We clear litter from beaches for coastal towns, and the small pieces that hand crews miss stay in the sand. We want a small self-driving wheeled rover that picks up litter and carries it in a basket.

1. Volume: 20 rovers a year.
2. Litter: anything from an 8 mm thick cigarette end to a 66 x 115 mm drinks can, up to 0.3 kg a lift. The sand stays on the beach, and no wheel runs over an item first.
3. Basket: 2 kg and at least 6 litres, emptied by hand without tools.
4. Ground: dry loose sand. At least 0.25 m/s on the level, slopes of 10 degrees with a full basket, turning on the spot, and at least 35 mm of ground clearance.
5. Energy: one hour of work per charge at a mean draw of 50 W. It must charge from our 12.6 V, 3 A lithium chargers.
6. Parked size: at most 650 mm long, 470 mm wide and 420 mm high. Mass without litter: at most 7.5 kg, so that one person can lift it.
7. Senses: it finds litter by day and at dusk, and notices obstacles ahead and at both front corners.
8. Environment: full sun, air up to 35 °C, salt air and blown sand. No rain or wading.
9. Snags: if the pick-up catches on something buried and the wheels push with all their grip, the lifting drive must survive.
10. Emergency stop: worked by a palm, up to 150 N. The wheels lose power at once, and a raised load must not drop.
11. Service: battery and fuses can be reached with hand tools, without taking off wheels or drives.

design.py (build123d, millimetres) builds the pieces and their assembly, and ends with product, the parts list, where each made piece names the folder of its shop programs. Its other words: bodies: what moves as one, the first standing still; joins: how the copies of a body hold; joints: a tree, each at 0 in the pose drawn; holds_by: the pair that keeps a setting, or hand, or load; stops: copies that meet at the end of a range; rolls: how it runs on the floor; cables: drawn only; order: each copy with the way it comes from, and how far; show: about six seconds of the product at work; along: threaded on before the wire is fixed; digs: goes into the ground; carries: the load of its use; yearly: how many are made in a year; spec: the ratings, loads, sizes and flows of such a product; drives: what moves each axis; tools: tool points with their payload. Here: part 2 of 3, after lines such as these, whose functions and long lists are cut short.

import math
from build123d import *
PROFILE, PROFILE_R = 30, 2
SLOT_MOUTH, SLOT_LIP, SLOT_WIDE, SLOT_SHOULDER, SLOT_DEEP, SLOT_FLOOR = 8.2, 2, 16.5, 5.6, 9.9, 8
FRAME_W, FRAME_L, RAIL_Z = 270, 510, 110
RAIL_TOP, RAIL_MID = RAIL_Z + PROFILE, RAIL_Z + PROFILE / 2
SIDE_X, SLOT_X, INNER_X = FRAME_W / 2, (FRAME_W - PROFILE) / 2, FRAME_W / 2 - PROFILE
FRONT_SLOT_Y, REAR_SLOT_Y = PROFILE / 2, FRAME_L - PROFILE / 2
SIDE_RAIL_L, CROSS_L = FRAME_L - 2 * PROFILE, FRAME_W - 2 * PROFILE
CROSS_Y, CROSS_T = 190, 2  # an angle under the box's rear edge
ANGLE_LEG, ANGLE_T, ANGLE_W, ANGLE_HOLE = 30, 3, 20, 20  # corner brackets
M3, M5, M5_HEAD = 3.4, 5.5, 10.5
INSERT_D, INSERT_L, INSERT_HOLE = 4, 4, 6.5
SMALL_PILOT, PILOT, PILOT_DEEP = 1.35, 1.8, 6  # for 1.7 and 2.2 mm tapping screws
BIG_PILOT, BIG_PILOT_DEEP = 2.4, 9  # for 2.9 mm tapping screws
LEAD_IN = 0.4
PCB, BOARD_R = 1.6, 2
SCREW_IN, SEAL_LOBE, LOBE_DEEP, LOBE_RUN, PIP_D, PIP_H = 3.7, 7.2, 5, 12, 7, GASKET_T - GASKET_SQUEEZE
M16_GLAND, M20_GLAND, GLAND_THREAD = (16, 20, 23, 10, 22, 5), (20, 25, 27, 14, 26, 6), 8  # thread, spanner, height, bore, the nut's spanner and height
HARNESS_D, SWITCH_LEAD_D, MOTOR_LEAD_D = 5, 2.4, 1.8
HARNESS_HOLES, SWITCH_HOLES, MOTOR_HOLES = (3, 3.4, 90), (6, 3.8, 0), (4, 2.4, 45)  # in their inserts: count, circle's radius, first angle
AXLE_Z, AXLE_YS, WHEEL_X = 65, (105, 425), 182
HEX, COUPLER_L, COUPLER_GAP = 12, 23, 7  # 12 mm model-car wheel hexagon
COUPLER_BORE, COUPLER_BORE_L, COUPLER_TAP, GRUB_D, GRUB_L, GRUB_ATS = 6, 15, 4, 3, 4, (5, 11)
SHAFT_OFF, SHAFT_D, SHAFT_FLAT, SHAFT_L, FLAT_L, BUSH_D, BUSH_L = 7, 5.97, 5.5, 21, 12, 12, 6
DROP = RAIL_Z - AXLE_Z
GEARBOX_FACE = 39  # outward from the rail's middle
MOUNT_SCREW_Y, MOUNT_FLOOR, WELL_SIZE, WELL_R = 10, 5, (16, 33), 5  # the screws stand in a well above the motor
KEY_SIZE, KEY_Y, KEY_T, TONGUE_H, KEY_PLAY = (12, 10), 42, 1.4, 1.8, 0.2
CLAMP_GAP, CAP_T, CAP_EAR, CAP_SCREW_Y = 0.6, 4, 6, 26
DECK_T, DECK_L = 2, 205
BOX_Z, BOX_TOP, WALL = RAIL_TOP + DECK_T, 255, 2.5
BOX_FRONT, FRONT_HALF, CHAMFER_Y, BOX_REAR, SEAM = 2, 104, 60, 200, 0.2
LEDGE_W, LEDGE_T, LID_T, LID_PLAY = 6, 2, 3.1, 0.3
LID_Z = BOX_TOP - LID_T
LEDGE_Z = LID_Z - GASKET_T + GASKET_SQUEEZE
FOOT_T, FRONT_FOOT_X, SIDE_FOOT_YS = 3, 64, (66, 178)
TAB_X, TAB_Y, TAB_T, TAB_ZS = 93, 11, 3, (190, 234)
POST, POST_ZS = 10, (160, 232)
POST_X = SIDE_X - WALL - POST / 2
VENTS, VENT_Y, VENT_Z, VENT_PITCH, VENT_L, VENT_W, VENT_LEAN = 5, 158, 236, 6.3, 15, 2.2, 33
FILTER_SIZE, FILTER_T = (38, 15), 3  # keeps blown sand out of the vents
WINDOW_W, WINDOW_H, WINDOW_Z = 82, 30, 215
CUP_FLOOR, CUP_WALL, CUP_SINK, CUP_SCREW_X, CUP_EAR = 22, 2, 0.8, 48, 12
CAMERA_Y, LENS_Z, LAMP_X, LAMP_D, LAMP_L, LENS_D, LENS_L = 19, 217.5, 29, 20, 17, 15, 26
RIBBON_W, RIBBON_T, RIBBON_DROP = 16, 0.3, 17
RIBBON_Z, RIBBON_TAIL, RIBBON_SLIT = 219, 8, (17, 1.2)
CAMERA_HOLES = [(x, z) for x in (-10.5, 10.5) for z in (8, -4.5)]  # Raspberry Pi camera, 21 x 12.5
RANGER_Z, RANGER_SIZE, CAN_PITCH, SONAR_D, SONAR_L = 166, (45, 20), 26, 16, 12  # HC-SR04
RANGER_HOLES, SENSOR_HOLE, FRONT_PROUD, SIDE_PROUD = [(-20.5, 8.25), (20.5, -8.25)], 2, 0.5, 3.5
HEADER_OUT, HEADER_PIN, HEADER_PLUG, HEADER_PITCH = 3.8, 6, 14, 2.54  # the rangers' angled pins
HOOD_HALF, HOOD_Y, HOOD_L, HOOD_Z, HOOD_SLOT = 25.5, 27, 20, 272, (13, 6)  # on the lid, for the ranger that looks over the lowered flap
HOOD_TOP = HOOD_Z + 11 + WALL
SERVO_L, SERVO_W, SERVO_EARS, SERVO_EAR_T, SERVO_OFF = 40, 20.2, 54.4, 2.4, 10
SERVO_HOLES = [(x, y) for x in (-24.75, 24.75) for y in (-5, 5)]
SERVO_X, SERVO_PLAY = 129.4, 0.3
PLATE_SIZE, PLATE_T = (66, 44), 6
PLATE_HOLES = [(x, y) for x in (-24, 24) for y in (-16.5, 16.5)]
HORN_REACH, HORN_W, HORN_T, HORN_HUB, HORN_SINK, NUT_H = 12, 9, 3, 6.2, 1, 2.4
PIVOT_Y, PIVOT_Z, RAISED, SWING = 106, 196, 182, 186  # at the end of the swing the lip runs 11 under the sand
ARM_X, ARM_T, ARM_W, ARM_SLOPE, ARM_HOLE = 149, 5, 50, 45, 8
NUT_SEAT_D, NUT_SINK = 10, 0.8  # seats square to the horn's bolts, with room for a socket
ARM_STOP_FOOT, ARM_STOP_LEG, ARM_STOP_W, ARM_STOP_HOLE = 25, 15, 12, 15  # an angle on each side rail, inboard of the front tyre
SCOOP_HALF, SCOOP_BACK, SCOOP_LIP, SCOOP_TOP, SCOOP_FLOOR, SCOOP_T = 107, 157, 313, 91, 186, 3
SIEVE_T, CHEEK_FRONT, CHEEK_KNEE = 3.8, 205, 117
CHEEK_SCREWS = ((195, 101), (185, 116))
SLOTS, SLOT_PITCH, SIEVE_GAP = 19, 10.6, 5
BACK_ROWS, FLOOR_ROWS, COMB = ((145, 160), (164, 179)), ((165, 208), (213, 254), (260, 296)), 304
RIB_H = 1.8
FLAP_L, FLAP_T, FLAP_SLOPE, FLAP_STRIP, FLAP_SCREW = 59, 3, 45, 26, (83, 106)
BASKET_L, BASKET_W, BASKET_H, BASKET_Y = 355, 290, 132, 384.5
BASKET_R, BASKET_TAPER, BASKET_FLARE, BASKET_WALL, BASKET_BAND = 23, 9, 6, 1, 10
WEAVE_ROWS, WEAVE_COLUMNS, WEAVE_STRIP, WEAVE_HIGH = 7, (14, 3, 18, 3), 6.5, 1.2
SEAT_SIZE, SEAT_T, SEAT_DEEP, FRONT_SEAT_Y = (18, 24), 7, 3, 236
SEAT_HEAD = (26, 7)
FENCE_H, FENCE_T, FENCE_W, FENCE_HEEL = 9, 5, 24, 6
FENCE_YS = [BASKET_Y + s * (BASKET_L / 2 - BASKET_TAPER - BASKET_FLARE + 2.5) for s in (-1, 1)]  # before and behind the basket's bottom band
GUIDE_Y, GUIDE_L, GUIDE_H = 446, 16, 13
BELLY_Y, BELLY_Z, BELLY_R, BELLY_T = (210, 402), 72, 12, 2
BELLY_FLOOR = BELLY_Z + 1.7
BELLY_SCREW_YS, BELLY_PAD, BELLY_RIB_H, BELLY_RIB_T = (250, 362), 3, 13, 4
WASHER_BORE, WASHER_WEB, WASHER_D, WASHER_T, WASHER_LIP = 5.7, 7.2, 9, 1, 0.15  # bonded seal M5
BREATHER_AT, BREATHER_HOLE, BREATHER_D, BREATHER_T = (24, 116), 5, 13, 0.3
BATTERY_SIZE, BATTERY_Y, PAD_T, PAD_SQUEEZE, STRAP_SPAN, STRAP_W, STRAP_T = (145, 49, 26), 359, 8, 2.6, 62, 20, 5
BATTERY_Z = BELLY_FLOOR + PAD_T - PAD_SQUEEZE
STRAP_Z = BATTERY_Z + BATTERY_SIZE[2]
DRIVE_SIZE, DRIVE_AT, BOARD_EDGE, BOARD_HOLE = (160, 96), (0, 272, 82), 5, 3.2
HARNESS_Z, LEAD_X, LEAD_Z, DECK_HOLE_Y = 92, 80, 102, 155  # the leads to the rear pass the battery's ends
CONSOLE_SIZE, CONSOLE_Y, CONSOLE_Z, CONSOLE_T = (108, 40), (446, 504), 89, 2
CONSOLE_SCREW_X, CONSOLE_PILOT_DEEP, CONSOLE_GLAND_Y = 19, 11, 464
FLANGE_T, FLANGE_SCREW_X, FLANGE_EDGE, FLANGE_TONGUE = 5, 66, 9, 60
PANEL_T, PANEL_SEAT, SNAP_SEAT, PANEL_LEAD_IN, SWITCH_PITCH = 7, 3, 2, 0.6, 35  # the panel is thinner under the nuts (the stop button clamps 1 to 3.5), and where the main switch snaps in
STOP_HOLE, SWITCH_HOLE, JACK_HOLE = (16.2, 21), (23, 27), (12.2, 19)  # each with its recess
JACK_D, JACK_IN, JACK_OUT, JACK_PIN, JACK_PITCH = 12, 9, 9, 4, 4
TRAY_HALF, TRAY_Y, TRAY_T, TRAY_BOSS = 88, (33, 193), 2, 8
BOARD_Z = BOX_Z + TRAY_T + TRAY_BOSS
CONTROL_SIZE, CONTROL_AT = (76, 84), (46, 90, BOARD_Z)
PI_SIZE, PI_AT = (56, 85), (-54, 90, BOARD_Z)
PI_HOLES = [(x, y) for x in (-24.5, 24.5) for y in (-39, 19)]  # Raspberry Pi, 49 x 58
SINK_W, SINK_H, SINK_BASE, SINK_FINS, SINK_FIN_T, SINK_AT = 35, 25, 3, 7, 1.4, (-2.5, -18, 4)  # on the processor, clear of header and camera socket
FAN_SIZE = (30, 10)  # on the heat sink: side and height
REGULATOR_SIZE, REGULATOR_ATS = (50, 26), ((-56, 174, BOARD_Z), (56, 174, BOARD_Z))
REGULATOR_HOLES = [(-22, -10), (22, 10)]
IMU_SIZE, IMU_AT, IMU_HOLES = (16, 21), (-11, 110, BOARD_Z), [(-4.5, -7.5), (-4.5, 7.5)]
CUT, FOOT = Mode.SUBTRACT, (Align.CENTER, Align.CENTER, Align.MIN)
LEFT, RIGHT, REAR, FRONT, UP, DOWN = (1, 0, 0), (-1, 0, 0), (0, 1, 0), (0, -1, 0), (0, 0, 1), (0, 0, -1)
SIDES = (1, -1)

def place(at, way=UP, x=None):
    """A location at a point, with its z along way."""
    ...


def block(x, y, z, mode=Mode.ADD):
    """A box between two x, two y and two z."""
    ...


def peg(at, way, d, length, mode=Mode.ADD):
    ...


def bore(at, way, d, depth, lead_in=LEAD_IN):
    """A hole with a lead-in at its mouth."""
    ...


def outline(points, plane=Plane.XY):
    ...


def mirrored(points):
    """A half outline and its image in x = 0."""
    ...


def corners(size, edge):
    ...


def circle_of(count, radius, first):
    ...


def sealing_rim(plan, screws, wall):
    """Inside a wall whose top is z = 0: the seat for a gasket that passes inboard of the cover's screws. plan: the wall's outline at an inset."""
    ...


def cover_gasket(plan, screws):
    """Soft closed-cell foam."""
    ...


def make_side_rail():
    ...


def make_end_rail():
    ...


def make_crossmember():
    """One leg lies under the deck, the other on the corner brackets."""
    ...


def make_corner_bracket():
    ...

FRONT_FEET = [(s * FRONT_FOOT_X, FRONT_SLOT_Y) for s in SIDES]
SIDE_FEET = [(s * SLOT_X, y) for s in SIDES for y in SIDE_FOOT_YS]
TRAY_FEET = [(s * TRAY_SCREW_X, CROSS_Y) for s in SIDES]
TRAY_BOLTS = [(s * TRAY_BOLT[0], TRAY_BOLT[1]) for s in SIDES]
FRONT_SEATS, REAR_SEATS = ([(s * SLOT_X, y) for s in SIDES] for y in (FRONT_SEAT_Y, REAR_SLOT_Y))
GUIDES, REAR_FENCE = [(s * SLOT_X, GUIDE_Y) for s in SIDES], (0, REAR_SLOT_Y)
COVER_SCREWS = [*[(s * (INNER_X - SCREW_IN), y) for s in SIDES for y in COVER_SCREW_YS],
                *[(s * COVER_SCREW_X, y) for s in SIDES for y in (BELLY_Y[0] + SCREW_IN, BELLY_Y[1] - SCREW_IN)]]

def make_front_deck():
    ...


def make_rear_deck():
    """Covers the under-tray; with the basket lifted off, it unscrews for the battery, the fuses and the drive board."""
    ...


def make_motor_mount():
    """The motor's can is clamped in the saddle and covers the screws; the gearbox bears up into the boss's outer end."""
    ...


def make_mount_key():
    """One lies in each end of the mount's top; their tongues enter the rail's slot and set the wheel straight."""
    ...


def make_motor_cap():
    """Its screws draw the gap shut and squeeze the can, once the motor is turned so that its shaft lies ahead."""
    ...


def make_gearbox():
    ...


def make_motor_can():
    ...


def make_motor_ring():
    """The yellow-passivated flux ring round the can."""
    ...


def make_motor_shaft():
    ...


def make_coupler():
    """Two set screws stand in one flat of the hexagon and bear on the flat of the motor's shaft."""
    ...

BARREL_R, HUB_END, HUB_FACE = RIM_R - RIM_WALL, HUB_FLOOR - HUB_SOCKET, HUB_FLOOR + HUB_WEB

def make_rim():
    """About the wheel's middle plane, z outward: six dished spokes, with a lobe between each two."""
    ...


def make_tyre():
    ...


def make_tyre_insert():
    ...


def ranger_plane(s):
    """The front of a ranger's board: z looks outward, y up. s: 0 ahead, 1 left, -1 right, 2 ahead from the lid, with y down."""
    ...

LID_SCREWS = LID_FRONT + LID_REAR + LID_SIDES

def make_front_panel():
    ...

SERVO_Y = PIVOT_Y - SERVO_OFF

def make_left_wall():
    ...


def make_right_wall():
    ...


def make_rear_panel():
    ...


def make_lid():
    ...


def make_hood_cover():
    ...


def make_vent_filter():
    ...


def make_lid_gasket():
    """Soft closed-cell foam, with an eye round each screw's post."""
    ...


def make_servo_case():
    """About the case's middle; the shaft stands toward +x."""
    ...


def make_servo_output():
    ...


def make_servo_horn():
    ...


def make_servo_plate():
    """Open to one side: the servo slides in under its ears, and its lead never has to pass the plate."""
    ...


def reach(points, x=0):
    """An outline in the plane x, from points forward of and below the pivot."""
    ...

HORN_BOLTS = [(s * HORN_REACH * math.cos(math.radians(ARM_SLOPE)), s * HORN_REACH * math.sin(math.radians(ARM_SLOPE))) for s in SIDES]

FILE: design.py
def make_arm_stop():
    """The lowered arm's edge lies flat on the standing leg, which takes a snagged lip's load off the servo's gears."""
    with BuildPart() as angle:
        with BuildSketch():
            Polygon((0, 0), (ARM_STOP_FOOT, 0), (ARM_STOP_FOOT, ANGLE_T), (ANGLE_T, ANGLE_T), (ANGLE_T, ARM_STOP_LEG), (0, ARM_STOP_LEG), align=None)
        extrude(amount=ARM_STOP_W / 2, both=True)
        peg((ARM_STOP_HOLE, 0, 0), REAR, M5, ANGLE_T, CUT)
    return angle.part


def make_scoop():
    """Three ribs carry the sieve from cheek to cheek; each has a ramp in front, and the comb is the first one's."""
    deck, back = SCOOP_FLOOR - SIEVE_T, SCOOP_BACK + SCOOP_T
    ribs = [(end, start) for (_, end), (start, _) in zip(FLOOR_ROWS, FLOOR_ROWS[1:])]
    tray = [(SCOOP_BACK, SCOOP_TOP), (back, SCOOP_TOP), (back, deck - 2), (back + 2, deck),
            *[p for rear, front in ribs for p in ((rear, deck), (rear, deck - RIB_H), (front - RIB_H, deck - RIB_H), (front, deck))],
            (FLOOR_ROWS[-1][1], deck), (FLOOR_ROWS[-1][1], deck - RIB_H), (COMB - 1, deck - RIB_H), (SCOOP_LIP, SCOOP_FLOOR - 1.1), (SCOOP_LIP, SCOOP_FLOOR), (SCOOP_BACK, SCOOP_FLOOR)]
    cheek = [(SCOOP_BACK, SCOOP_TOP), (CHEEK_FRONT, SCOOP_TOP), (CHEEK_FRONT, CHEEK_KNEE), (SCOOP_LIP, deck), (SCOOP_LIP, SCOOP_FLOOR), (SCOOP_BACK, SCOOP_FLOOR)]
    with BuildPart() as scoop:
        extrude(reach(tray), SCOOP_HALF, both=True)
        with BuildSketch(Plane.XY.offset(-SCOOP_FLOOR)):
            for start, end in (*FLOOR_ROWS, (COMB, SCOOP_LIP + 1)):
                with Locations((0, -(start + end) / 2)), GridLocations(SLOT_PITCH, 0, SLOTS, 1):
                    Rectangle(SIEVE_GAP, end - start)
        extrude(amount=SIEVE_T + RIB_H, mode=CUT)
        with BuildSketch(Plane.XZ.offset(SCOOP_BACK)):
            for start, end in BACK_ROWS:
                with Locations((0, -(start + end) / 2)), GridLocations(SLOT_PITCH, 0, SLOTS, 1):
                    Rectangle(SIEVE_GAP, end - start)
            with Locations(*[(s * FLAP_SCREW[0], -FLAP_SCREW[1]) for s in SIDES]):
                Circle(M3 / 2)
        extrude(amount=SCOOP_T, mode=CUT)
        for s in SIDES:
            extrude(reach(cheek, s * SCOOP_HALF), SCOOP_T, dir=(-s, 0, 0))
            for forward, below in CHEEK_SCREWS:
                peg((s * SCOOP_HALF, -forward, -below), (-s, 0, 0), M3, SCOOP_T, CUT)
    return scoop.part


def make_flap():
    """Lies on the back of its chute; the origin is where it meets the top of the scoop's back."""
    strip = Plane((0, 0, 0), LEFT, (0, math.cos(math.radians(FLAP_SLOPE)), math.sin(math.radians(FLAP_SLOPE))))
    with BuildPart() as flap:
        block((-SCOOP_HALF, SCOOP_HALF), (-FLAP_L, 0), (-FLAP_T, 0))
        fillet(flap.edges().filter_by(Axis.X).group_by(Axis.Y)[0].sort_by(Axis.Z)[-1], FLAP_T - 1)
        with Locations(strip):
            block((-SCOOP_HALF, SCOOP_HALF), (0, FLAP_T), (-2 * FLAP_T, FLAP_STRIP))
        block((-SCOOP_HALF, SCOOP_HALF), (-FLAP_L, FLAP_L), (-FLAP_T, -FLAP_L), CUT)
        for s in SIDES:
            peg(strip.from_local_coords((s * FLAP_SCREW[0], 0, FLAP_SCREW[1] - SCOOP_TOP)), strip.y_dir, M3, FLAP_T, CUT)
    return flap.part


# Basket

BASKET_STRAIGHT = [size - 2 * (BASKET_R + BASKET_TAPER + BASKET_FLARE) for size in (BASKET_W, BASKET_L)]


def basket_plan(z, out=0):
    r = BASKET_R + BASKET_TAPER * z / BASKET_H + out
    with BuildSketch(Plane.XY.offset(z)) as plan:
        RectangleRounded(BASKET_STRAIGHT[0] + 2 * r, BASKET_STRAIGHT[1] + 2 * r, r)
    return plan.sketch


def basket_loft(*rows):
    with BuildPart() as body:
        loft([basket_plan(*row) for row in rows], ruled=True)
    return body.part


def basket_wall(column, z):
    """The outer face at a column of the weave, counted round half the basket, and the columns' pitch there."""
    r, (a, b) = BASKET_R + BASKET_TAPER * z / BASKET_H, (size / 2 for size in BASKET_STRAIGHT)
    stretches = (((-a, -b), (a, -b), -90, 0), ((a, -b), (a, -b), -90, 90), ((a, -b), (a, b), 0, 0), ((a, b), (a, b), 0, 90))
    for count, (start, end, heading, turn) in zip(WEAVE_COLUMNS, stretches):
        if column <= count:
            break
        column -= count
    start, end, angle = Vector(*start, z), Vector(*end, z), math.radians(heading + turn * column / count)
    way = Vector(math.cos(angle), math.sin(angle), 0)
    plane = Plane(start + (end - start) * (column / count) + way * r, Vector(UP).cross(way), way - Vector(UP) * (BASKET_TAPER / BASKET_H))
    return plane, ((end - start).length + r * math.radians(turn)) / count, bool(turn)


def weave_knot(pitch, rise, curved):
    """One Y of the weave: its three strips dive under the next ones."""
    half, heart = WEAVE_STRIP / 2, WEAVE_STRIP / (2 * math.sqrt(3))
    with BuildPart() as knot:
        for angle, (x, y) in (-90, (0, rise)), (30, (pitch, rise / 2)), (150, (pitch, rise / 2)):
            long = math.hypot(x, y) - 1.8 * half
            sag = (0.87 * long) ** 2 / (2 * BASKET_R) * (curved and angle > 0)
            strip = [(0, -0.7), (long, -0.7 - sag), (long, 0.15 - sag), (heart + 2, WEAVE_HIGH), (0, WEAVE_HIGH)]
            extrude(outline(strip, Plane.XZ).rotate(Axis.Z, angle), half, both=True)
    return knot.part


def make_basket():
    """A household basket in a Y weave."""
    top, rise = BASKET_H - BASKET_BAND, (BASKET_H - 2 * BASKET_BAND) / WEAVE_ROWS
    knots, holes, shapes = [], [], {}
    for column in range(sum(WEAVE_COLUMNS)):
        for row in range(WEAVE_ROWS):
            z = BASKET_BAND + rise * (row + 0.25 + 0.5 * (column % 2))
            plane, pitch, curved = basket_wall(column + 0.5, z)
            if (key := (round(pitch), curved)) not in shapes:
                shapes[key] = weave_knot(key[0], rise, curved)
            knots.append(plane.location * shapes[key])
            for s in SIDES:
                if z + rise / 2 < top - 2:
                    eye = basket_wall((column + 0.5 + s / 3) % sum(WEAVE_COLUMNS), z + rise / 2)[0].offset(-4)
                    holes.append(Solid.extrude(outline([(-s * 1.2, -2.1), (s * pitch / 6, 0), (-s * 1.2, 2.1)], eye), eye.z_dir * 8))
    flare = [(top, WEAVE_HIGH + 0.3), (BASKET_H - 5, 2.5), (BASKET_H - 2, BASKET_FLARE), (BASKET_H, BASKET_FLARE)]
    body, bands = basket_loft((0, 0), (top, 0)), [basket_loft((0, 0.3), (1, WEAVE_HIGH + 0.3), (BASKET_BAND - 1, WEAVE_HIGH + 0.3)), basket_loft(*flare)]
    room = basket_loft((BASKET_WALL, -BASKET_WALL), (top, -BASKET_WALL), (BASKET_H - 4, 0.8), (BASKET_H, BASKET_FLARE - 2.5))
    with BuildPart() as basket:
        add(body)
        add(room, mode=CUT)
        add([band - room for band in bands])
        add([h.rotate(Axis.Z, turn) for h in holes for turn in (0, 180)], mode=CUT, clean=False)
        add([k.rotate(Axis.Z, turn) for k in knots for turn in (0, 180)], clean=False)
    return basket.part


def make_rear_seat():
    with BuildPart() as seat:
        with BuildSketch():
            RectangleRounded(*SEAT_SIZE, 3)
        extrude(amount=SEAT_T)
        bore((0, 0, SEAT_T), DOWN, M5_HEAD, SEAT_DEEP)
        peg((0, 0, 0), UP, M5, SEAT_T, CUT)
    return seat.part


def make_front_seat():
    """Its head stands behind the box, and its fence keeps the basket from sliding forward."""
    pad, half, head, fence, top = make_rear_seat(), SEAT_SIZE[0] / 2, DECK_L + SEAM - FRONT_SEAT_Y, FENCE_YS[0] - FRONT_SEAT_Y, SEAT_T + FENCE_H
    with BuildPart() as seat:
        add(pad)
        block((-half, half), (head, -M5_HEAD / 2 - 1), (0, SEAT_T))
        block((-SEAT_HEAD[0] / 2, SEAT_HEAD[0] / 2), (head, head + SEAT_HEAD[1]), (0, SEAT_T))
        extrude(outline([(fence - FENCE_T, 0), (fence, 0), (fence, top - 2), (fence - 2, top), (fence - FENCE_T, top)], Plane.YZ), half, both=True)
    return seat.part


def make_rear_fence():
    """Reaches from the rear rail under the basket, and keeps it from sliding back; its heel lies behind the rail."""
    edge, fence, low, top = PROFILE / 2, FENCE_YS[1] - REAR_SLOT_Y, SEAT_T - SEAT_DEEP, SEAT_T + FENCE_H
    section = [(-SEAT_SIZE[1] / 2, 0), (edge, 0), (edge, -FENCE_HEEL), (edge + FENCE_T, -FENCE_HEEL), (fence + FENCE_T, 0), (fence + FENCE_T, top),
               (fence + 2, top), (fence, top - 2), (fence, low), (-SEAT_SIZE[1] / 2, low)]
    with BuildPart() as stop:
        extrude(outline(section, Plane.YZ), FENCE_W / 2, both=True)
        peg((0, 0, 0), UP, M5, low, CUT)
    return stop.part


def make_basket_guide():
    edge, low = SIDE_X - SLOT_X, SEAT_T - SEAT_DEEP
    with BuildPart() as guide:
        section = [(-8, 0), (edge, 0), (edge, GUIDE_H), (edge - 1.6, GUIDE_H), (edge - 2.6, GUIDE_H - 2), (edge - 2.6, low + 2), (edge - 4.6, low), (-8, low)]
        extrude(outline(section, Plane.XZ), GUIDE_L / 2, both=True)
        peg((0, 0, 0), UP, M5, low, CUT)
    return guide.part


# Under-tray, switch box and board tray, in the rover's coordinates

# Glands: z points out of the wall
HARNESS_GLANDS = [place((0, BELLY_Y[0], HARNESS_Z), FRONT), place((0, DECK_HOLE_Y, RAIL_TOP), DOWN, RIGHT)]
SWITCH_GLANDS = [place((-LEAD_X, BELLY_Y[1], LEAD_Z), REAR), place((-CONSOLE_SIZE[0] / 2, CONSOLE_GLAND_Y, CONSOLE_Z), RIGHT, UP)]
MOTOR_GLANDS = [place((LEAD_X, y, LEAD_Z), way) for y, way in zip(BELLY_Y, (FRONT, REAR))]
BREATHER = place((BREATHER_AT[0], BELLY_Y[1] - BELLY_T, BREATHER_AT[1]), FRONT)
DRIVE_HOLES, CONTROL_HOLES = corners(DRIVE_SIZE, BOARD_EDGE), corners(CONTROL_SIZE, BOARD_EDGE)
STRAP_YS = [BATTERY_Y + s * STRAP_SPAN / 2 for s in SIDES]


def belly_plan(inset):
    with BuildSketch(mode=Mode.PRIVATE) as plan:
        with Locations((0, sum(BELLY_Y) / 2)):
            RectangleRounded(CROSS_L - 2 * inset, BELLY_Y[1] - BELLY_Y[0] - 2 * inset, BELLY_R - inset)
    return plan.sketch


def make_under_tray():
    top, rim = RAIL_TOP - PIP_H, sealing_rim(belly_plan, COVER_SCREWS, BELLY_T)
    with BuildPart() as tray:
        extrude(Pos(0, 0, BELLY_Z) * belly_plan(0), top - BELLY_Z)
        chamfer(tray.edges().group_by(Axis.Z)[0], 1)
        extrude(Pos(0, 0, BELLY_FLOOR) * belly_plan(BELLY_T), top - BELLY_FLOOR, mode=CUT)
        add(Pos(0, 0, top) * rim)
        for s in SIDES:
            for y in BELLY_SCREW_YS:
                block((s * (INNER_X - BELLY_PAD), s * (INNER_X - 1)), (y - 9, y + 9), (BELLY_FLOOR, top))
                peg((s * INNER_X, y, RAIL_MID), (-s, 0, 0), M5, BELLY_PAD, CUT)
            x = s * (BATTERY_SIZE[0] / 2 + 0.6)
            block((x, x + s * BELLY_T), (BATTERY_Y - 18, BATTERY_Y + 18), (BELLY_FLOOR, BELLY_FLOOR + 12))
            y = BATTERY_Y + s * (BATTERY_SIZE[1] / 2 + 0.6)
            block((1 - INNER_X, INNER_X - 1), (y, y + s * BELLY_RIB_T), (BELLY_FLOOR, BELLY_FLOOR + BELLY_RIB_H))  # carries the battery to the walls
        for x, y in COVER_SCREWS:
            bore((x, y, RAIL_TOP), DOWN, INSERT_D, INSERT_HOLE)
        for y in STRAP_YS:
            block((-STRAP_W / 2, STRAP_W / 2), (y - 5.9, y + 5.9), (BELLY_FLOOR, STRAP_Z))
            bore((0, y, STRAP_Z), DOWN, INSERT_D, INSERT_HOLE + 1)
        for x, y in DRIVE_HOLES:
            peg((DRIVE_AT[0] + x, DRIVE_AT[1] + y, DRIVE_AT[2]), DOWN, 7, DRIVE_AT[2] - BELLY_FLOOR)
            bore((DRIVE_AT[0] + x, DRIVE_AT[1] + y, DRIVE_AT[2]), DOWN, BIG_PILOT, BIG_PILOT_DEEP - 0.4)
        for gland, size in (HARNESS_GLANDS[0], M20_GLAND), (SWITCH_GLANDS[0], M20_GLAND), *[(gland, M16_GLAND) for gland in MOTOR_GLANDS]:
            peg(gland.position, -gland.z_axis.direction, size[0] + 0.4, BELLY_T, CUT)
        peg(BREATHER.position, REAR, BREATHER_HOLE, BELLY_T, CUT)
    return tray.part


def make_tray_gasket():
    return cover_gasket(belly_plan, COVER_SCREWS)


def make_breather():
    with BuildPart() as patch:
        Cylinder(BREATHER_D / 2, BREATHER_T, align=FOOT)
    return patch.part


def make_battery_pad():
    with BuildPart() as pad:
        with BuildSketch():
            RectangleRounded(BATTERY_SIZE[0] - 5, BATTERY_SIZE[1] - 3, 3)
            RectangleRounded(BATTERY_SIZE[0] - 29, BATTERY_SIZE[1] - 23, 3, mode=CUT)
        extrude(amount=PAD_T)
    return pad.part


def make_battery_strap():
    with BuildPart() as strap:
        with BuildSketch():
            RectangleRounded(STRAP_W, STRAP_SPAN + 12, 3)
            with GridLocations(0, STRAP_SPAN, 1, 2):
                Circle(M3 / 2, mode=CUT)
        extrude(amount=STRAP_T)
    return strap.part


CONSOLE_RIM = place((0, CONSOLE_Y[1], CONSOLE_Z), REAR)
PANEL = CONSOLE_RIM * Pos(0, 0, PIP_H)
STOP_AT, SWITCH_AT, JACK_AT = (0, 0, PANEL_SEAT), (SWITCH_PITCH, 0, SNAP_SEAT), (-SWITCH_PITCH, 0, PANEL_SEAT)
STOP, SWITCH, JACK = PANEL * Pos(STOP_AT) * Rot(0, 0, -90), PANEL * Pos(SWITCH_AT), PANEL * Pos(JACK_AT)
CONSOLE_SCREWS = [*corners(CONSOLE_SIZE, SCREW_IN), *[(sx * CONSOLE_SCREW_X, sy * (CONSOLE_SIZE[1] / 2 - SCREW_IN)) for sx in SIDES for sy in SIDES]]


def console_plan(inset):
    with BuildSketch(mode=Mode.PRIVATE) as plan:
        RectangleRounded(*(side - 2 * inset for side in CONSOLE_SIZE), max(SCREW_IN - inset, SCREW_IN - CONSOLE_T))
    return plan.sketch


def make_switch_box():
    """Open to the rear. Its flange is screwed under the rear rail, and a tongue in the rail's slot takes the push on the stop button."""
    (front, back), rim, wing = CONSOLE_Y, sealing_rim(console_plan, CONSOLE_SCREWS, CONSOLE_T), FLANGE_SCREW_X + FLANGE_EDGE
    flange = mirrored([(CONSOLE_SIZE[0] / 2 - 1, front), (wing, REAR_SLOT_Y - FLANGE_EDGE), (wing, back)])
    with BuildPart() as box:
        extrude(CONSOLE_RIM * console_plan(0), back - front, dir=FRONT)
        extrude(outline(flange, Plane.XY.offset(RAIL_Z)), FLANGE_T, dir=DOWN)
        with Locations((0, REAR_SLOT_Y, RAIL_Z)):
            Box(FLANGE_TONGUE, SLOT_MOUTH - 2 * KEY_PLAY, TONGUE_H, align=FOOT)
        chamfer(box.edges().group_by(Axis.Z)[-1], LEAD_IN)
        extrude(CONSOLE_RIM * console_plan(CONSOLE_T), back - front - CONSOLE_T, dir=FRONT, mode=CUT)
        add(CONSOLE_RIM * rim)
        peg(SWITCH_GLANDS[1].position, LEFT, M20_GLAND[0] + 0.4, CONSOLE_T, CUT)
        for x, y in CONSOLE_SCREWS:
            bore((PANEL * Pos(x, y)).position, FRONT, BIG_PILOT, CONSOLE_PILOT_DEEP)
        for s in SIDES:
            peg((s * FLANGE_SCREW_X, REAR_SLOT_Y, RAIL_Z), DOWN, M5, FLANGE_T, CUT)
    return box.part


def make_switch_gasket():
    return cover_gasket(console_plan, CONSOLE_SCREWS)


def make_switch_panel():
    """Thick enough for a palm on the stop button; the controls sit in recesses."""
    with BuildPart() as panel:
        extrude(console_plan(0), PANEL_T)
        chamfer(panel.edges().group_by(Axis.Z)[-1], LEAD_IN)
        for at, (hole, recess) in (STOP_AT, STOP_HOLE), (SWITCH_AT, SWITCH_HOLE), (JACK_AT, JACK_HOLE):
            peg(at, UP, recess, PANEL_T, CUT)
            bore(at, DOWN, hole, PANEL_T, PANEL_LEAD_IN)
        for x, y in CONSOLE_SCREWS:
            peg((x, y, 0), UP, BOARD_HOLE, PANEL_T, CUT)
    return panel.part


def shifted(at, holes):
    return [(at[0] + x, at[1] + y) for x, y in holes]


MODULE_HOLES = [*shifted(PI_AT, PI_HOLES), *shifted(IMU_AT, IMU_HOLES), *[p for at in REGULATOR_ATS for p in shifted(at, REGULATOR_HOLES)]]


def make_board_tray():
    with BuildPart() as tray:
        with BuildSketch(Plane.XY.offset(BOX_Z)):
            with Locations((0, sum(TRAY_Y) / 2)):
                RectangleRounded(2 * TRAY_HALF, TRAY_Y[1] - TRAY_Y[0], 5)
            with Locations(*TRAY_FEET):
                Circle(7)
                Circle(M5 / 2, mode=CUT)
            with Locations(*TRAY_BOLTS):
                Circle(M3 / 2, mode=CUT)
            with Locations((0, DECK_HOLE_Y)):
                Circle(M20_GLAND[4] - 4, mode=CUT)  # room for the gland's nut and its spanner
            with Locations(*[at[:2] for at in REGULATOR_ATS]):
                RectangleRounded(REGULATOR_SIZE[0] - 16, REGULATOR_SIZE[1], 8, mode=CUT)
            with Locations(CONTROL_AT[:2]):
                RectangleRounded(CONTROL_SIZE[0] - 24, CONTROL_SIZE[1] - 8, 8, mode=CUT)
            with Locations((PI_AT[0], PI_AT[1] + 10)):
                RectangleRounded(PI_SIZE[0] - 20, PI_SIZE[1] + 10, 8, mode=CUT)
        extrude(amount=TRAY_T)
        for holes, boss, pilot, deep in (shifted(CONTROL_AT, CONTROL_HOLES), 7, BIG_PILOT, BIG_PILOT_DEEP), (MODULE_HOLES, 5.5, PILOT, PILOT_DEEP):
            for x, y in holes:
                peg((x, y, BOARD_Z), DOWN, boss, TRAY_BOSS)
                bore((x, y, BOARD_Z), DOWN, pilot, deep)
    return tray.part


def bare_board(size, holes, d, r=BOARD_R):
    with BuildPart() as board:
        with BuildSketch():
            RectangleRounded(*size, r)
            with Locations(*holes):
                Circle(d / 2, mode=CUT)
        extrude(amount=PCB)
    return board.part


def make_drive_board():
    return bare_board(DRIVE_SIZE, DRIVE_HOLES, BOARD_HOLE)


def make_controller_board():
    return bare_board(CONTROL_SIZE, CONTROL_HOLES, BOARD_HOLE)


# Bought electrics
# The small parts on bought boards are left off

def make_battery():
    with BuildPart() as pack:
        Box(*BATTERY_SIZE, align=FOOT)
        fillet(pack.edges(), 2)
    return pack.part


def make_computer():
    board = bare_board(PI_SIZE, PI_HOLES, 2.7, 3)
    with BuildPart() as pi:
        add(board)
        block((-27, -22), (-35.4, 15.4), (PCB, 10))  # 40-way header
        block((5, 27), (1, 5), (PCB, 7))  # camera socket
        block((-11, 4), (-20, -5), (PCB, 4))
    return pi.part


def make_computer_ports():
    with BuildPart() as ports:
        for x, w, start, high in (19, 14, 27, 16), (1, 14, 27, 16), (-17.75, 16, 23.5, 13.5):
            block((x - w / 2, x + w / 2), (start, 45), (PCB, PCB + high))
            block((x - 6, x + 6), (36, 45), (PCB + 2, PCB + high - 2), CUT)
        block((-25, 26), (27, 29), (PCB, PCB + 1))
    return ports.part


def make_heat_sink():
    """Its fins stand wide apart, and the fan blows down between them."""
    with BuildPart() as sink:
        Box(SINK_W, SINK_W, SINK_BASE, align=FOOT)
        with GridLocations((SINK_W - SINK_FIN_T) / (SINK_FINS - 1), 0, SINK_FINS, 1):
            Box(SINK_FIN_T, SINK_W, SINK_H, align=FOOT)
    return sink.part


def make_fan():
    """Its wheel is drawn in one with its frame."""
    side, high = FAN_SIZE
    with BuildPart() as fan:
        with BuildSketch():
            RectangleRounded(side, side, 3)
            Circle(side / 2 - 1, mode=CUT)
        extrude(amount=high)
        with BuildSketch():
            with PolarLocations(side / 4, 4):
                Rectangle(side / 2 - 0.5, 2)
        extrude(amount=1.5)
        peg((0, 0, 0), UP, 16, high - 1)
        with Locations((0, 0, high / 2 + 0.5)), PolarLocations(9.5, 7):
            Box(7, 6, 1, rotation=(35, 0, 0))
    return fan.part


def make_regulator():
    board = bare_board(REGULATOR_SIZE, REGULATOR_HOLES, 2.7)
    with BuildPart() as module:
        add(board)
        block((-6, 6), (-6, 6), (PCB, 9))  # choke
        for s in SIDES:
            peg((s * 11, 0, PCB), UP, 8, 10)
            block((s * 17, s * 24), (-5, 5), (PCB, 11))  # two-way sockets, in and out
    return module.part


def make_inertial_board():
    board = bare_board(IMU_SIZE, IMU_HOLES, 2.7, 1)
    with BuildPart() as imu:
        add(board)
        block((-3, 1), (-2, 2), (PCB, PCB + 1))
        block((2, 7.5), (-6, 6), (PCB, PCB + 7))
    return imu.part


def make_camera():
    """About the lens, z forward from the board's back."""
    with BuildPart() as camera:
        with BuildSketch():
            with Locations((0, -1.75)):
                Rectangle(26, 24.5)
            SlotCenterToCenter(2 * LAMP_X, LAMP_D + 1)
            with Locations(*CAMERA_HOLES):
                Circle(SENSOR_HOLE / 2, mode=CUT)
        extrude(amount=PCB)
        block((-7.5, 7.5), (-7.5, 7.5), (PCB, 10))
        peg((0, 0, 0), UP, LENS_D - 3, LENS_L)
        peg((0, 0, LENS_L + PCB), DOWN, LENS_D, 7)
        bore((0, 0, LENS_L + PCB), DOWN, 7, 1.5)
        for s in SIDES:
            peg((s * LAMP_X, 0, PCB), UP, LAMP_D, LAMP_L)
            peg((s * LAMP_X, 0, PCB + LAMP_L), DOWN, LAMP_D - 2.5, 8, CUT)
            peg((s * 16, 7, PCB), UP, 4, 2)  # the lamps' contact screws
    return camera.part


def make_lamp_lens():
    r = (LAMP_D - 2.5) / 2
    with BuildPart() as lens:
        with BuildSketch(Plane.XZ):
            Polygon((0, -8), (r, -8), (r, 0), (r - 1.5, 0), (4.5, -3), (4, -0.8), (3, -0.8), (3, -4), (0, -4), align=None)
        revolve(axis=Axis.Z)
    return lens.part


def make_ribbon_socket():
    with BuildPart() as socket:
        block((-10.5, 10.5), (-13, -8.5), (PCB, PCB + 2.8))
    return socket.part


def make_ribbon_end():
    """The end of the camera's 15-way ribbon, folded under the board and up behind it."""
    behind, slit = (CAMERA_Y - CUP_FLOOR) / 2, RIBBON_Z - LENS_Z
    with BuildPart() as end:
        with BuildLine(Plane.YZ) as path:
            FilletPolyline((-13, 3), (-RIBBON_DROP, 3), (-RIBBON_DROP, behind), (slit, behind), (slit, -RIBBON_TAIL), radius=1.2)
        with BuildSketch(Plane((0, -13, 3), LEFT, FRONT)):
            Rectangle(RIBBON_W, RIBBON_T)
        sweep(path=path.line)
    return end.part


def make_ranger():
    """z forward from the board's front. It stands with its angled pins upward, where their plug has room; on the lid they point down to a slot."""
    edge = RANGER_SIZE[1] / 2
    with BuildPart() as ranger:
        with BuildSketch():
            Rectangle(*RANGER_SIZE)
            with Locations(*RANGER_HOLES, *[(-x, y) for x, y in RANGER_HOLES]):
                Circle(SENSOR_HOLE / 2, mode=CUT)
        extrude(amount=-PCB)
        for s in SIDES:
            peg((s * CAN_PITCH / 2, 0, 0), UP, SONAR_D - 3.5, SONAR_L - 1)
            peg((s * CAN_PITCH / 2, 0, 0), UP, 5, SONAR_L - 0.6)
        block((-5, 5), (-9, -5), (0, 3.5))  # crystal
        block((-2 * HEADER_PITCH, 2 * HEADER_PITCH), (edge - HEADER_PITCH, edge), (-PCB, -PCB - HEADER_OUT - HEADER_PITCH / 2))
        with Locations(place((0, edge, -PCB - HEADER_OUT), REAR)), GridLocations(HEADER_PITCH, 0, 4, 1):
            Box(0.64, 0.64, HEADER_PIN, align=FOOT)
    return ranger.part


def make_ranger_can():
    with BuildPart() as can:
        Cylinder(SONAR_D / 2, SONAR_L, align=FOOT)
        fillet(can.edges().group_by(Axis.Z)[-1], 0.6)
        Cylinder((SONAR_D - 3.5) / 2, SONAR_L, align=FOOT, mode=CUT)
    return can.part


def make_stop_body():
    with BuildPart() as body:
        peg((0, 0, 0), UP, 20, 5)
        fillet(body.edges().group_by(Axis.Z)[-1], 1.2)
        peg((0, 0, 0), DOWN, 16, 9.5)
        peg((0, 0, 5), DOWN, 13.4, 5, CUT)
    return body.part


def make_stop_head():
    with BuildPart() as head:
        peg((0, 0, 13), UP, 30, 14)
        fillet(head.edges().group_by(Axis.Z)[-1], 7)
        fillet(head.edges().group_by(Axis.Z)[0], 1.5)
        peg((0, 0, 4), UP, 13.2, 10)
    return head.part


def make_stop_nut():
    with BuildPart() as nut:
        with BuildSketch(Plane.XY.offset(-PANEL_SEAT)):
            Circle(10)
            with PolarLocations(10, 12):
                Circle(1, mode=CUT)
            Circle(8, mode=CUT)
        extrude(amount=-4)
    return nut.part


def make_stop_contacts():
    with BuildPart() as contacts:
        block((-10, 10), (-10, 10), (-9.5, -15.5))
        fillet(contacts.edges().filter_by(Axis.Z), 2)
        block((-8.65, 8.65), (-8.9, 8.9), (-15.5, -28))
        with Locations((0, 0, -31)), GridLocations(8.8, 13.3, 2, 2):
            Box(2.8, 0.5, 6)
    return contacts.part

def make_switch_body():
    r = SWITCH_HOLE[0] / 2 - 0.15
    with BuildPart() as body:
        peg((0, 0, 0), UP, 26, 2.2)
        fillet(body.edges().group_by(Axis.Z)[-1], 1.1)
        peg((0, 0, 0), DOWN, 2 * r, 17)
        for s in SIDES:  # wings that snap behind the panel
            extrude(outline([(s * (r - 1), -SNAP_SEAT), (s * (r + 0.7), -SNAP_SEAT), (s * (r - 0.2), -16), (s * (r - 1), -16)], Plane.XZ), 2.5, both=True)
            block((-3.15, 3.15), (s * 3.1, s * 3.9), (-17, -25))
        Sphere(9.8, mode=CUT)
    return body.part


def make_switch_rocker():
    with BuildPart() as rocker:
        Sphere(9.6)
        extrude(outline([(-10, -5), (10, -5), (10, 5.5), (0, 2), (-10, 2)], Plane.YZ), 10, both=True, mode=Mode.INTERSECT)
    return rocker.part


def make_charge_socket():
    with BuildPart() as socket:
        peg((0, 0, 0), UP, 16, 2)
        peg((0, 0, JACK_OUT), DOWN, JACK_D, JACK_OUT + JACK_IN)
        bore((0, 0, JACK_OUT), DOWN, 9, JACK_OUT - 2)
        block((-0.8, 0.8), (3.3, 4.6), (2, JACK_OUT - 1))  # key
        for s in SIDES:
            peg((s * JACK_PITCH / 2, 0, -JACK_IN - JACK_PIN), UP, 1.6, JACK_PIN + JACK_IN + JACK_OUT - 2)
    return socket.part


def make_socket_cap():
    with BuildPart() as cap:
        with BuildSketch(Plane.XY.offset(2)):
            Circle(8)
            with PolarLocations(8, 12):
                Circle(0.7, mode=CUT)
        extrude(amount=JACK_OUT)
        peg((0, 0, 2), UP, JACK_D, JACK_OUT - 1.5, CUT)
    return cap.part


def make_socket_nut():
    with BuildPart() as nut:
        with BuildSketch(Plane.XY.offset(-PANEL_SEAT)):
            RegularPolygon(7, 6, major_radius=False)
            Circle(6, mode=CUT)
        extrude(amount=-4.3)
    return nut.part


def gland_body(thread_d, spanner, high, inside, *_):
    """With its sealing ring and dome nut; the wall's outer face is z = 0."""
    with BuildPart() as body:
        peg((0, 0, 0), UP, spanner - 1, high)
        fillet(body.edges().group_by(Axis.Z)[-1], 4)
        for start, end in (1, 0.24 * high), (0.28 * high, 0.64 * high):
            with BuildSketch(Plane.XY.offset(start)):
                RegularPolygon(spanner / 2, 6, major_radius=False, rotation=30)
            extrude(amount=end - start)
        peg((0, 0, 0), DOWN, thread_d, GLAND_THREAD)
        peg((0, 0, high), DOWN, inside - 1, high + GLAND_THREAD, CUT)
        peg((0, 0, high - 1), DOWN, inside, high / 2, CUT)  # the insert lies between the body's shoulder and the dome
    return body.part


def gland_insert(size, holes, lead):
    """As the dome nut squeezes it onto the leads."""
    high, inside = size[2:4]
    with BuildPart() as insert:
        with BuildSketch(Plane.XY.offset(high - 1)):
            Circle(inside / 2)
            with Locations(*circle_of(*holes)):
                Circle(lead / 2, mode=CUT)
        extrude(amount=-high / 2)
    return insert.part


def gland_nut(size):
    with BuildPart() as nut:
        with BuildSketch(Plane.XY.offset(-BELLY_T)):
            RegularPolygon(size[4] / 2, 6, major_radius=False, rotation=30)
            Circle(size[0] / 2, mode=CUT)
        extrude(amount=-size[5])
    return nut.part


# Standard parts

def screw(d, length, head, key):
    """head: its outline (r, z) from the shank outward; key: the socket across flats, or 0 for a cross recess."""
    top, start = head[-1][1], head[0][1]
    with BuildPart() as part:
        with BuildSketch(Plane.XZ):
            Polygon((0, -length), (0.38 * d, -length), (d / 2, 0.12 * d - length), (d / 2, start), *head[1:], (0, top), align=None)
        revolve(axis=Axis.Z)
        with BuildSketch(Plane.XY.offset(top)):
            if key:
                RegularPolygon(key / 2, 6, major_radius=False)
            else:
                Rectangle(d, d / 4)
                Rectangle(d / 4, d)
        extrude(amount=-0.35 * d, mode=CUT)
    return part.part


def button_screw(d, length):
    r, high = 0.95 * d, 0.55 * d
    return screw(d, length, [(0, 0), (r, 0), (r, 0.15 * high), (0.9 * r, 0.42 * high), (0.72 * r, 0.74 * high), (0.45 * r, high)], {3: 2, 4: 2.5, 5: 3}[d])


def countersunk_screw(length):
    return screw(3, length, [(0, -1.86), (3.36, 0)], 2)


def tapping_screw(d, length):
    r = 0.95 * d
    return screw(d, length, [(0, 0), (r, 0), (r, 0.48 * d), (0.66 * r, 0.83 * d)], 0)


def make_set_screw():
    return screw(GRUB_D, GRUB_L, [(0, -0.3), (GRUB_D / 2 - 0.3, 0)], 1.5)


def make_nut(d=3, flats=5.5, high=NUT_H):
    with BuildPart() as nut:
        with BuildSketch():
            RegularPolygon(flats / 2, 6, major_radius=False)
            Circle(d / 2, mode=CUT)
        extrude(amount=high)
    return nut.part


def make_lock_nut(d=3, flats=5.5, high=4):
    plain = make_nut(d, flats, high - 1.6)
    with BuildPart() as nut:
        add(plain)
        with Locations((0, 0, high - 1.6)):
            Cone(flats / 2 - 0.15, flats / 2 - 0.55, 1.6, align=FOOT)
        peg((0, 0, 0), UP, d, high, CUT)
    return nut.part


def make_seal_ring():
    with BuildPart() as ring:
        Cylinder(WASHER_D / 2, WASHER_T, align=FOOT)
        Cylinder(WASHER_WEB / 2, WASHER_T, align=FOOT, mode=CUT)
    return ring.part


def make_seal_lip():
    """Stands out of its ring on both sides until the screw is tight."""
    r, w = WASHER_BORE / 2, WASHER_WEB / 2
    under = [(r, 0.3 * WASHER_T), (r + (w - r) / 4, -WASHER_LIP), ((r + w) / 2, -WASHER_LIP), (w, 0)]
    with BuildPart() as lip:
        with BuildSketch(Plane.XZ):
            Polygon(*under, *[(x, WASHER_T - z) for x, z in reversed(under)], align=None)
        revolve(axis=Axis.Z)
    return lip.part


def make_insert():
    with BuildPart() as insert:
        peg((0, 0, 0), DOWN, INSERT_D, INSERT_L)
        peg((0, 0, 0), DOWN, 3, INSERT_L, CUT)
    return insert.part


def make_slot_nut():
    """Its shoulders bear under the slot's lips at z = 0; the slot runs along x. The leaf, drawn as the slot's floor bends it, keeps it where it is put."""
    floor = SLOT_LIP - SLOT_DEEP
    with BuildPart() as nut:
        extrude(outline(mirrored([(8, 0), (8, -2.4), (6.2, -4.2)]), Plane.YZ), 3.9, both=True)
        block((-3.9, 3.9), (-3.9, 3.9), (0, 1.6))
        extrude(outline([(3, -4.1), (9, floor), (10, floor), (10, floor + 0.3), (9.1, floor + 0.3), (3.6, -4.1)], Plane.XZ), 2.5, both=True)
        peg((0, 0, 1.6), DOWN, 5, 5.8, CUT)
    return nut.part


# Where the pieces stand

WHEELS = [(s, y) for s in SIDES for y in AXLE_YS]
WHEEL_NAMES = ("left front", "left rear", "right front", "right rear")
FACE_X = SLOT_X + GEARBOX_FACE
MOUNTS = [place((s * SLOT_X, y + SHAFT_OFF, AXLE_Z), UP, (s, 0, 0)) for s, y in WHEELS]
MOTORS = [place((s * FACE_X, y + SHAFT_OFF, AXLE_Z), (s, 0, 0), FRONT) for s, y in WHEELS]
SHAFTS = [motor * Pos(SHAFT_OFF, 0, 0) for motor in MOTORS]
SET_SCREWS = [shaft * place((SHAFT_FLAT - 3 + GRUB_L, 0, COUPLER_GAP + z), LEFT) for shaft in SHAFTS for z in GRUB_ATS]
RIMS = [shaft * Pos(0, 0, WHEEL_X - FACE_X) for shaft in SHAFTS]
CORNERS = [Pos(x, y, RAIL_MID) * Rot(0, 0, turn) for x, y, turn in (
    (-INNER_X, PROFILE, 0), (INNER_X, PROFILE, 90), (INNER_X, FRAME_L - PROFILE, 180), (-INNER_X, FRAME_L - PROFILE, 270),
    (INNER_X, CROSS_Y - PROFILE / 2, 180), (-INNER_X, CROSS_Y - PROFILE / 2, 270))]
ARMS = Pos(0, PIVOT_Y, PIVOT_Z) * Rot(-RAISED, 0, 0)
SCOOP_AHEAD = -ARMS.y_axis.direction
SERVOS = [place((s * SERVO_X, SERVO_Y, PIVOT_Z), (s, 0, 0), REAR) for s in SIDES]
HORNS = [ARMS * place((s * SERVO_X, 0, 0), (s, 0, 0), (0, *HORN_BOLTS[0])) for s in SIDES]
ARM_SEATS = [horn * Pos(s * HORN_REACH, 0, ARM_X + ARM_T - NUT_SINK - SERVO_X) for horn in HORNS for s in SIDES]
ARM_PUSH = Vector(DOWN).rotate(Axis.X, ARM_SLOPE + SWING - RAISED)  # square to the lowered arm's edge, and through its stop's screw
ARM_STOP_Y = PIVOT_Y + (ARM_W / 2 + ARM_STOP_HOLE + (PIVOT_Z - RAIL_MID) * ARM_PUSH.Z) / ARM_PUSH.Y
ARM_STOPS = [place((s * SIDE_X, ARM_STOP_Y, RAIL_MID), (s, 0, 0), ARM_PUSH) * Pos(-ARM_STOP_HOLE, 0) * Rot(90, 0, 0) for s in SIDES]
RANGERS = [ranger_plane(s).location for s in (0, 1, -1, 2)]
RANGER_SCREWS = [ranger * place((s * x, y, -PCB), DOWN) for ranger, s in zip(RANGERS, (1, 1, -1, 1)) for x, y in RANGER_HOLES]
CAMERA = place((0, CAMERA_Y, LENS_Z), FRONT)
FILTER_AT = (VENT_Y + VENT_PITCH * (VENTS - 1) / 2, LEDGE_Z - LEDGE_T - LEDGE_W - FILTER_SIZE[1] / 2)
BRACKET_HOLES = [corner * leg for corner in CORNERS for leg in (place((ANGLE_HOLE, 0, 0), REAR), place((0, ANGLE_HOLE, 0), LEFT))]
ON_CROSSMEMBER = (8, 11)
CROSS_SCREWS = [*[(BRACKET_HOLES[k], ANGLE_T) for k in ON_CROSSMEMBER], *[(place((x, y, RAIL_TOP)), DECK_T + TRAY_T) for x, y in TRAY_FEET]]

# Screws into the rails: the point on the rail's face, z out of it and x along the slot, and the thickness clamped
RAIL_SCREWS = {
    "Bracket": ([face for k, face in enumerate(BRACKET_HOLES) if k not in ON_CROSSMEMBER], ANGLE_T),
    "Belly": ([place((s * INNER_X, y, RAIL_MID), (-s, 0, 0)) for s in SIDES for y in BELLY_SCREW_YS], BELLY_PAD + WASHER_T),
    "Flange": ([place((s * FLANGE_SCREW_X, REAR_SLOT_Y, RAIL_Z), DOWN) for s in SIDES], FLANGE_T),
    "Seat": ([place((x, y, RAIL_TOP), UP, LEFT if y == REAR_SLOT_Y else REAR) for x, y in (*FRONT_SEATS, *REAR_SEATS, *GUIDES, REAR_FENCE)], SEAT_T - SEAT_DEEP),
    "Mount": ([mount * place((0, s * MOUNT_SCREW_Y, DROP), DOWN, (0, s, 0)) for mount in MOUNTS for s in SIDES], MOUNT_FLOOR),
    "Foot": ([place((x, y, RAIL_TOP), UP, LEFT if y == FRONT_SLOT_Y else REAR) for x, y in FRONT_FEET + SIDE_FEET], DECK_T + FOOT_T),
    "Arm stop": ([place((s * SIDE_X, ARM_STOP_Y, RAIL_MID), (s, 0, 0)) for s in SIDES], ANGLE_T),
}
# Screws into inserts: the insert's face, z out of it, and the thickness clamped
INSERT_SCREWS = {
    "Cap": ([mount * place((0, s * CAP_SCREW_Y, CLAMP_GAP / 2), DOWN) for mount in MOUNTS for s in SIDES], CLAMP_GAP + CAP_EAR),
    "Strap": ([place((0, y, STRAP_Z)) for y in STRAP_YS], STRAP_T),
    "Cover": ([place((x, y, RAIL_TOP)) for x, y in COVER_SCREWS], DECK_T),
    "Cup": ([place((s * CUP_SCREW_X, CUP_FLOOR + CUP_WALL - CUP_EAR, WINDOW_Z), REAR) for s in SIDES], CUP_EAR),
    "Tab": ([place((s * TAB_X, TAB_Y, z), REAR) for s in SIDES for z in TAB_ZS], TAB_T),
    "Ear": ([servo * Pos(x, y) for servo in SERVOS for x, y in SERVO_HOLES], SERVO_EAR_T),
    "Plate": ([servo * place((x, y, 0), DOWN) for servo in SERVOS for x, y in PLATE_HOLES], PLATE_T),
    "Panel": ([place((s * POST_X, BOX_REAR, z), REAR) for s in SIDES for z in POST_ZS], DECK_L - BOX_REAR),
    "Lid": ([place((x, y, LID_Z)) for x, y in LID_SCREWS], LID_T),
    "Cheek": ([ARMS * place((s * SCOOP_HALF, -forward, -below), (-s, 0, 0)) for s in SIDES for forward, below in CHEEK_SCREWS], SCOOP_T),
}


def heads(use):
    faces, clamped = {**RAIL_SCREWS, **INSERT_SCREWS}[use]
    return [face * Pos(0, 0, clamped) for face in faces]


if __name__ == "__main__":
    side_rail, end_rail, corner_bracket, slot_nut, insert, nut = make_side_rail(), make_end_rail(), make_corner_bracket(), make_slot_nut(), make_insert(), make_nut()
    motor_mount, motor_cap, gearbox, motor_can, motor_ring = make_motor_mount(), make_motor_cap(), make_gearbox(), make_motor_can(), make_motor_ring()
    motor_shaft, coupler, set_screw, rim, tyre, tyre_insert = make_motor_shaft(), make_coupler(), make_set_screw(), make_rim(), make_tyre(), make_tyre_insert()
    servo_case, servo_output, servo_horn, servo_plate, arm_stop = make_servo_case(), make_servo_output(), make_servo_horn(), make_servo_plate(), make_arm_stop()
    ranger, ranger_can, lamp_lens, regulator = make_ranger(), make_ranger_can(), make_lamp_lens(), make_regulator()
    front_seat, rear_seat, basket_guide, mount_key = make_front_seat(), make_rear_seat(), make_basket_guide(), make_mount_key()
    m16_gland, m16_nut, m20_gland, m20_nut = gland_body(*M16_GLAND), gland_nut(M16_GLAND), gland_body(*M20_GLAND), gland_nut(M20_GLAND)
    harness_seal, switch_seal = gland_insert(M20_GLAND, HARNESS_HOLES, HARNESS_D), gland_insert(M20_GLAND, SWITCH_HOLES, SWITCH_LEAD_D)
    motor_seal, seal_ring, seal_lip = gland_insert(M16_GLAND, MOTOR_HOLES, MOTOR_LEAD_D), make_seal_ring(), make_seal_lip()
    m5x10, m5x12, m5x16, m4x12 = (button_screw(*size) for size in ((5, 10), (5, 12), (5, 16), (4, 12)))
    m3x6, m3x8, m3x10, m3x12, m3x16 = (button_screw(3, length) for length in (6, 8, 10, 12, 16))
    sunk_m3x8, (st17, st22, st29, st29x16) = countersunk_screw(8), (tapping_screw(*size) for size in ((1.7, 6), (2.2, 6.5), (2.9, 9.5), (2.9, 16)))
    lock_nut, m5_lock_nut, vent_filter = make_lock_nut(), make_lock_nut(5, 8, 6.2), make_vent_filter()
    assembly = Compound(children=[
        *[place((s * SLOT_X, PROFILE, RAIL_MID), REAR) * side_rail for s in SIDES],  # Side rail
        *[place((-SIDE_X, y, RAIL_MID), LEFT) * end_rail for y in (FRONT_SLOT_Y, REAR_SLOT_Y)],  # End rail
        place((0, CROSS_Y - PROFILE / 2, RAIL_TOP), RIGHT) * make_crossmember(),  # Crossmember-1
        *[corner * corner_bracket for corner in CORNERS],  # Corner bracket
        *[face * Pos(0, 0, -SLOT_LIP) * slot_nut for faces, _ in RAIL_SCREWS.values() for face in faces],  # Slot nut
        *[face * insert for faces, _ in INSERT_SCREWS.values() for face in faces],  # Insert
        *[head * m5x10 for head in heads("Bracket")],  # Bracket screw
        *[face * Pos(0, 0, clamped) * m5x16 for face, clamped in CROSS_SCREWS],  # Cross screw
        *[face * place((0, 0, -CROSS_T), DOWN) * m5_lock_nut for face, _ in CROSS_SCREWS],  # Cross nut
        Pos(0, 0, RAIL_TOP) * make_front_deck(),  # Front deck-1
        Pos(0, 0, RAIL_TOP) * make_rear_deck(),  # Rear deck-1
        *[head * m3x6 for head in heads("Cover")],  # Cover screw

        *[mount * motor_mount for mount in MOUNTS],  # Motor mount
        *[mount * Pos(0, s * KEY_Y, DROP - KEY_T - 0.1) * mount_key for mount in MOUNTS for s in SIDES],  # Mount key
        *[mount * motor_cap for mount in MOUNTS],  # Motor cap
        *[head * m5x12 for head in heads("Mount")],  # Mount screw
        *[head * m3x12 for head in heads("Cap")],  # Cap screw
        *[motor * gearbox for motor in MOTORS],  # Gearbox
        *[motor * motor_can for motor in MOTORS],  # Motor can
        *[motor * motor_ring for motor in MOTORS],  # Motor ring
        *[shaft * motor_shaft for shaft in SHAFTS],  # Motor shaft
        *[shaft * Pos(0, 0, COUPLER_GAP) * Rot(0, 0, -90) * coupler for shaft in SHAFTS],  # Coupler
        *[at * set_screw for at in SET_SCREWS],  # Set screw
        *[middle * rim for middle in RIMS],  # Rim
        *[place(middle.position, LEFT, FRONT) * tyre for middle in RIMS],  # Tyre
        *[middle * tyre_insert for middle in RIMS],  # Tyre insert
        *[middle * Pos(0, 0, HUB_FACE) * m4x12 for middle in RIMS],  # Wheel screw

        Location() * make_under_tray(),  # Under-tray-1
        *[head * m5x10 for head in heads("Belly")],  # Belly screw
        *[head * Pos(0, 0, -WASHER_T) * seal_ring for head in heads("Belly")],  # Seal ring
        *[head * Pos(0, 0, -WASHER_T) * seal_lip for head in heads("Belly")],  # Seal lip
        Pos(0, BATTERY_Y, BELLY_FLOOR) * make_battery_pad(),  # Battery pad-1
        Pos(0, BATTERY_Y, BATTERY_Z) * make_battery(),  # Battery-1
        Pos(0, BATTERY_Y, STRAP_Z) * make_battery_strap(),  # Battery strap-1
        *[head * m3x10 for head in heads("Strap")],  # Strap screw
        Pos(DRIVE_AT) * make_drive_board(),  # Drive board-1
        *[Pos(at) * Pos(x, y, PCB) * st29 for at, holes in ((DRIVE_AT, DRIVE_HOLES), (CONTROL_AT, CONTROL_HOLES)) for x, y in holes],  # Board screw
        Pos(0, 0, RAIL_TOP - PIP_H) * make_tray_gasket(),  # Tray gasket-1
        BREATHER * make_breather(),  # Breather-1
        *[gland * m20_gland for gland in HARNESS_GLANDS],  # Harness gland
        *[gland * harness_seal for gland in HARNESS_GLANDS],  # Harness gland insert
        *[gland * m20_nut for gland in HARNESS_GLANDS],  # Harness gland nut
        *[gland * m20_gland for gland in SWITCH_GLANDS],  # Rear gland
        *[gland * switch_seal for gland in SWITCH_GLANDS],  # Rear gland insert
        *[gland * m20_nut for gland in SWITCH_GLANDS],  # Rear gland nut
        *[gland * m16_gland for gland in MOTOR_GLANDS],  # Small gland
        *[gland * motor_seal for gland in MOTOR_GLANDS],  # Small gland insert
        *[gland * m16_nut for gland in MOTOR_GLANDS],  # Small gland nut

        Location() * make_switch_box(),  # Switch box-1
        *[head * m5x12 for head in heads("Flange")],  # Flange screw
        CONSOLE_RIM * make_switch_gasket(),  # Switch gasket-1
        PANEL * make_switch_panel(),  # Switch panel-1
        *[PANEL * Pos(x, y, PANEL_T) * st29x16 for x, y in CONSOLE_SCREWS],  # Switch panel screw
        STOP * make_stop_body(),  # Stop body-1
        STOP * make_stop_head(),  # Stop head-1
        STOP * make_stop_nut(),  # Stop nut-1
        STOP * make_stop_contacts(),  # Stop contacts-1
        SWITCH * make_switch_body(),  # Main switch-1
        SWITCH * make_switch_rocker(),  # Switch rocker-1
        JACK * make_charge_socket(),  # Charge socket-1
        JACK * make_socket_nut(),  # Socket nut-1
        JACK * make_socket_cap(),  # Socket cap-1

        Location() * make_board_tray(),  # Board tray-1
        *[Pos(x, y, BOX_Z + TRAY_T) * m3x10 for x, y in TRAY_BOLTS],  # Tray bolt
        *[place((x, y, RAIL_TOP), DOWN) * lock_nut for x, y in TRAY_BOLTS],  # Tray nut
        Pos(CONTROL_AT) * make_controller_board(),  # Controller board-1
        Pos(PI_AT) * make_computer(),  # Computer-1
        Pos(PI_AT) * make_computer_ports(),  # Computer ports-1
        Pos(PI_AT) * Pos(SINK_AT) * make_heat_sink(),  # Heat sink-1
        Pos(PI_AT) * Pos(SINK_AT) * Pos(0, 0, SINK_H) * make_fan(),  # Fan-1
        Pos(REGULATOR_ATS[0]) * regulator,  # Logic regulator-1
        Pos(REGULATOR_ATS[1]) * regulator,  # Servo regulator-1
        Pos(IMU_AT) * make_inertial_board(),  # Inertial board-1
        *[Pos(x, y, BOARD_Z + PCB) * st22 for x, y in MODULE_HOLES],  # Module screw

        Location() * make_front_panel(),  # Front panel-1
        Location() * make_left_wall(),  # Left wall-1
        Location() * make_right_wall(),  # Right wall-1
        Location() * make_rear_panel(),  # Rear panel-1
        *[place((s * (SIDE_X - WALL), *FILTER_AT), (-s, 0, 0)) * vent_filter for s in SIDES],  # Vent filter
        Pos(0, 0, LEDGE_Z) * make_lid_gasket(),  # Lid gasket-1
        Pos(0, 0, LID_Z) * make_lid(),  # Lid-1
        place((0, HOOD_Y + HOOD_L, (HOOD_TOP + BOX_TOP + SEAM) / 2), REAR) * make_hood_cover(),  # Hood cover-1
        *[head * m5x12 for head in heads("Foot")],  # Foot screw
        *[head * m3x8 for head in heads("Tab")],  # Tab screw
        *[head * m3x10 for head in heads("Panel")],  # Panel screw
        *[head * sunk_m3x8 for head in heads("Lid")],  # Lid screw
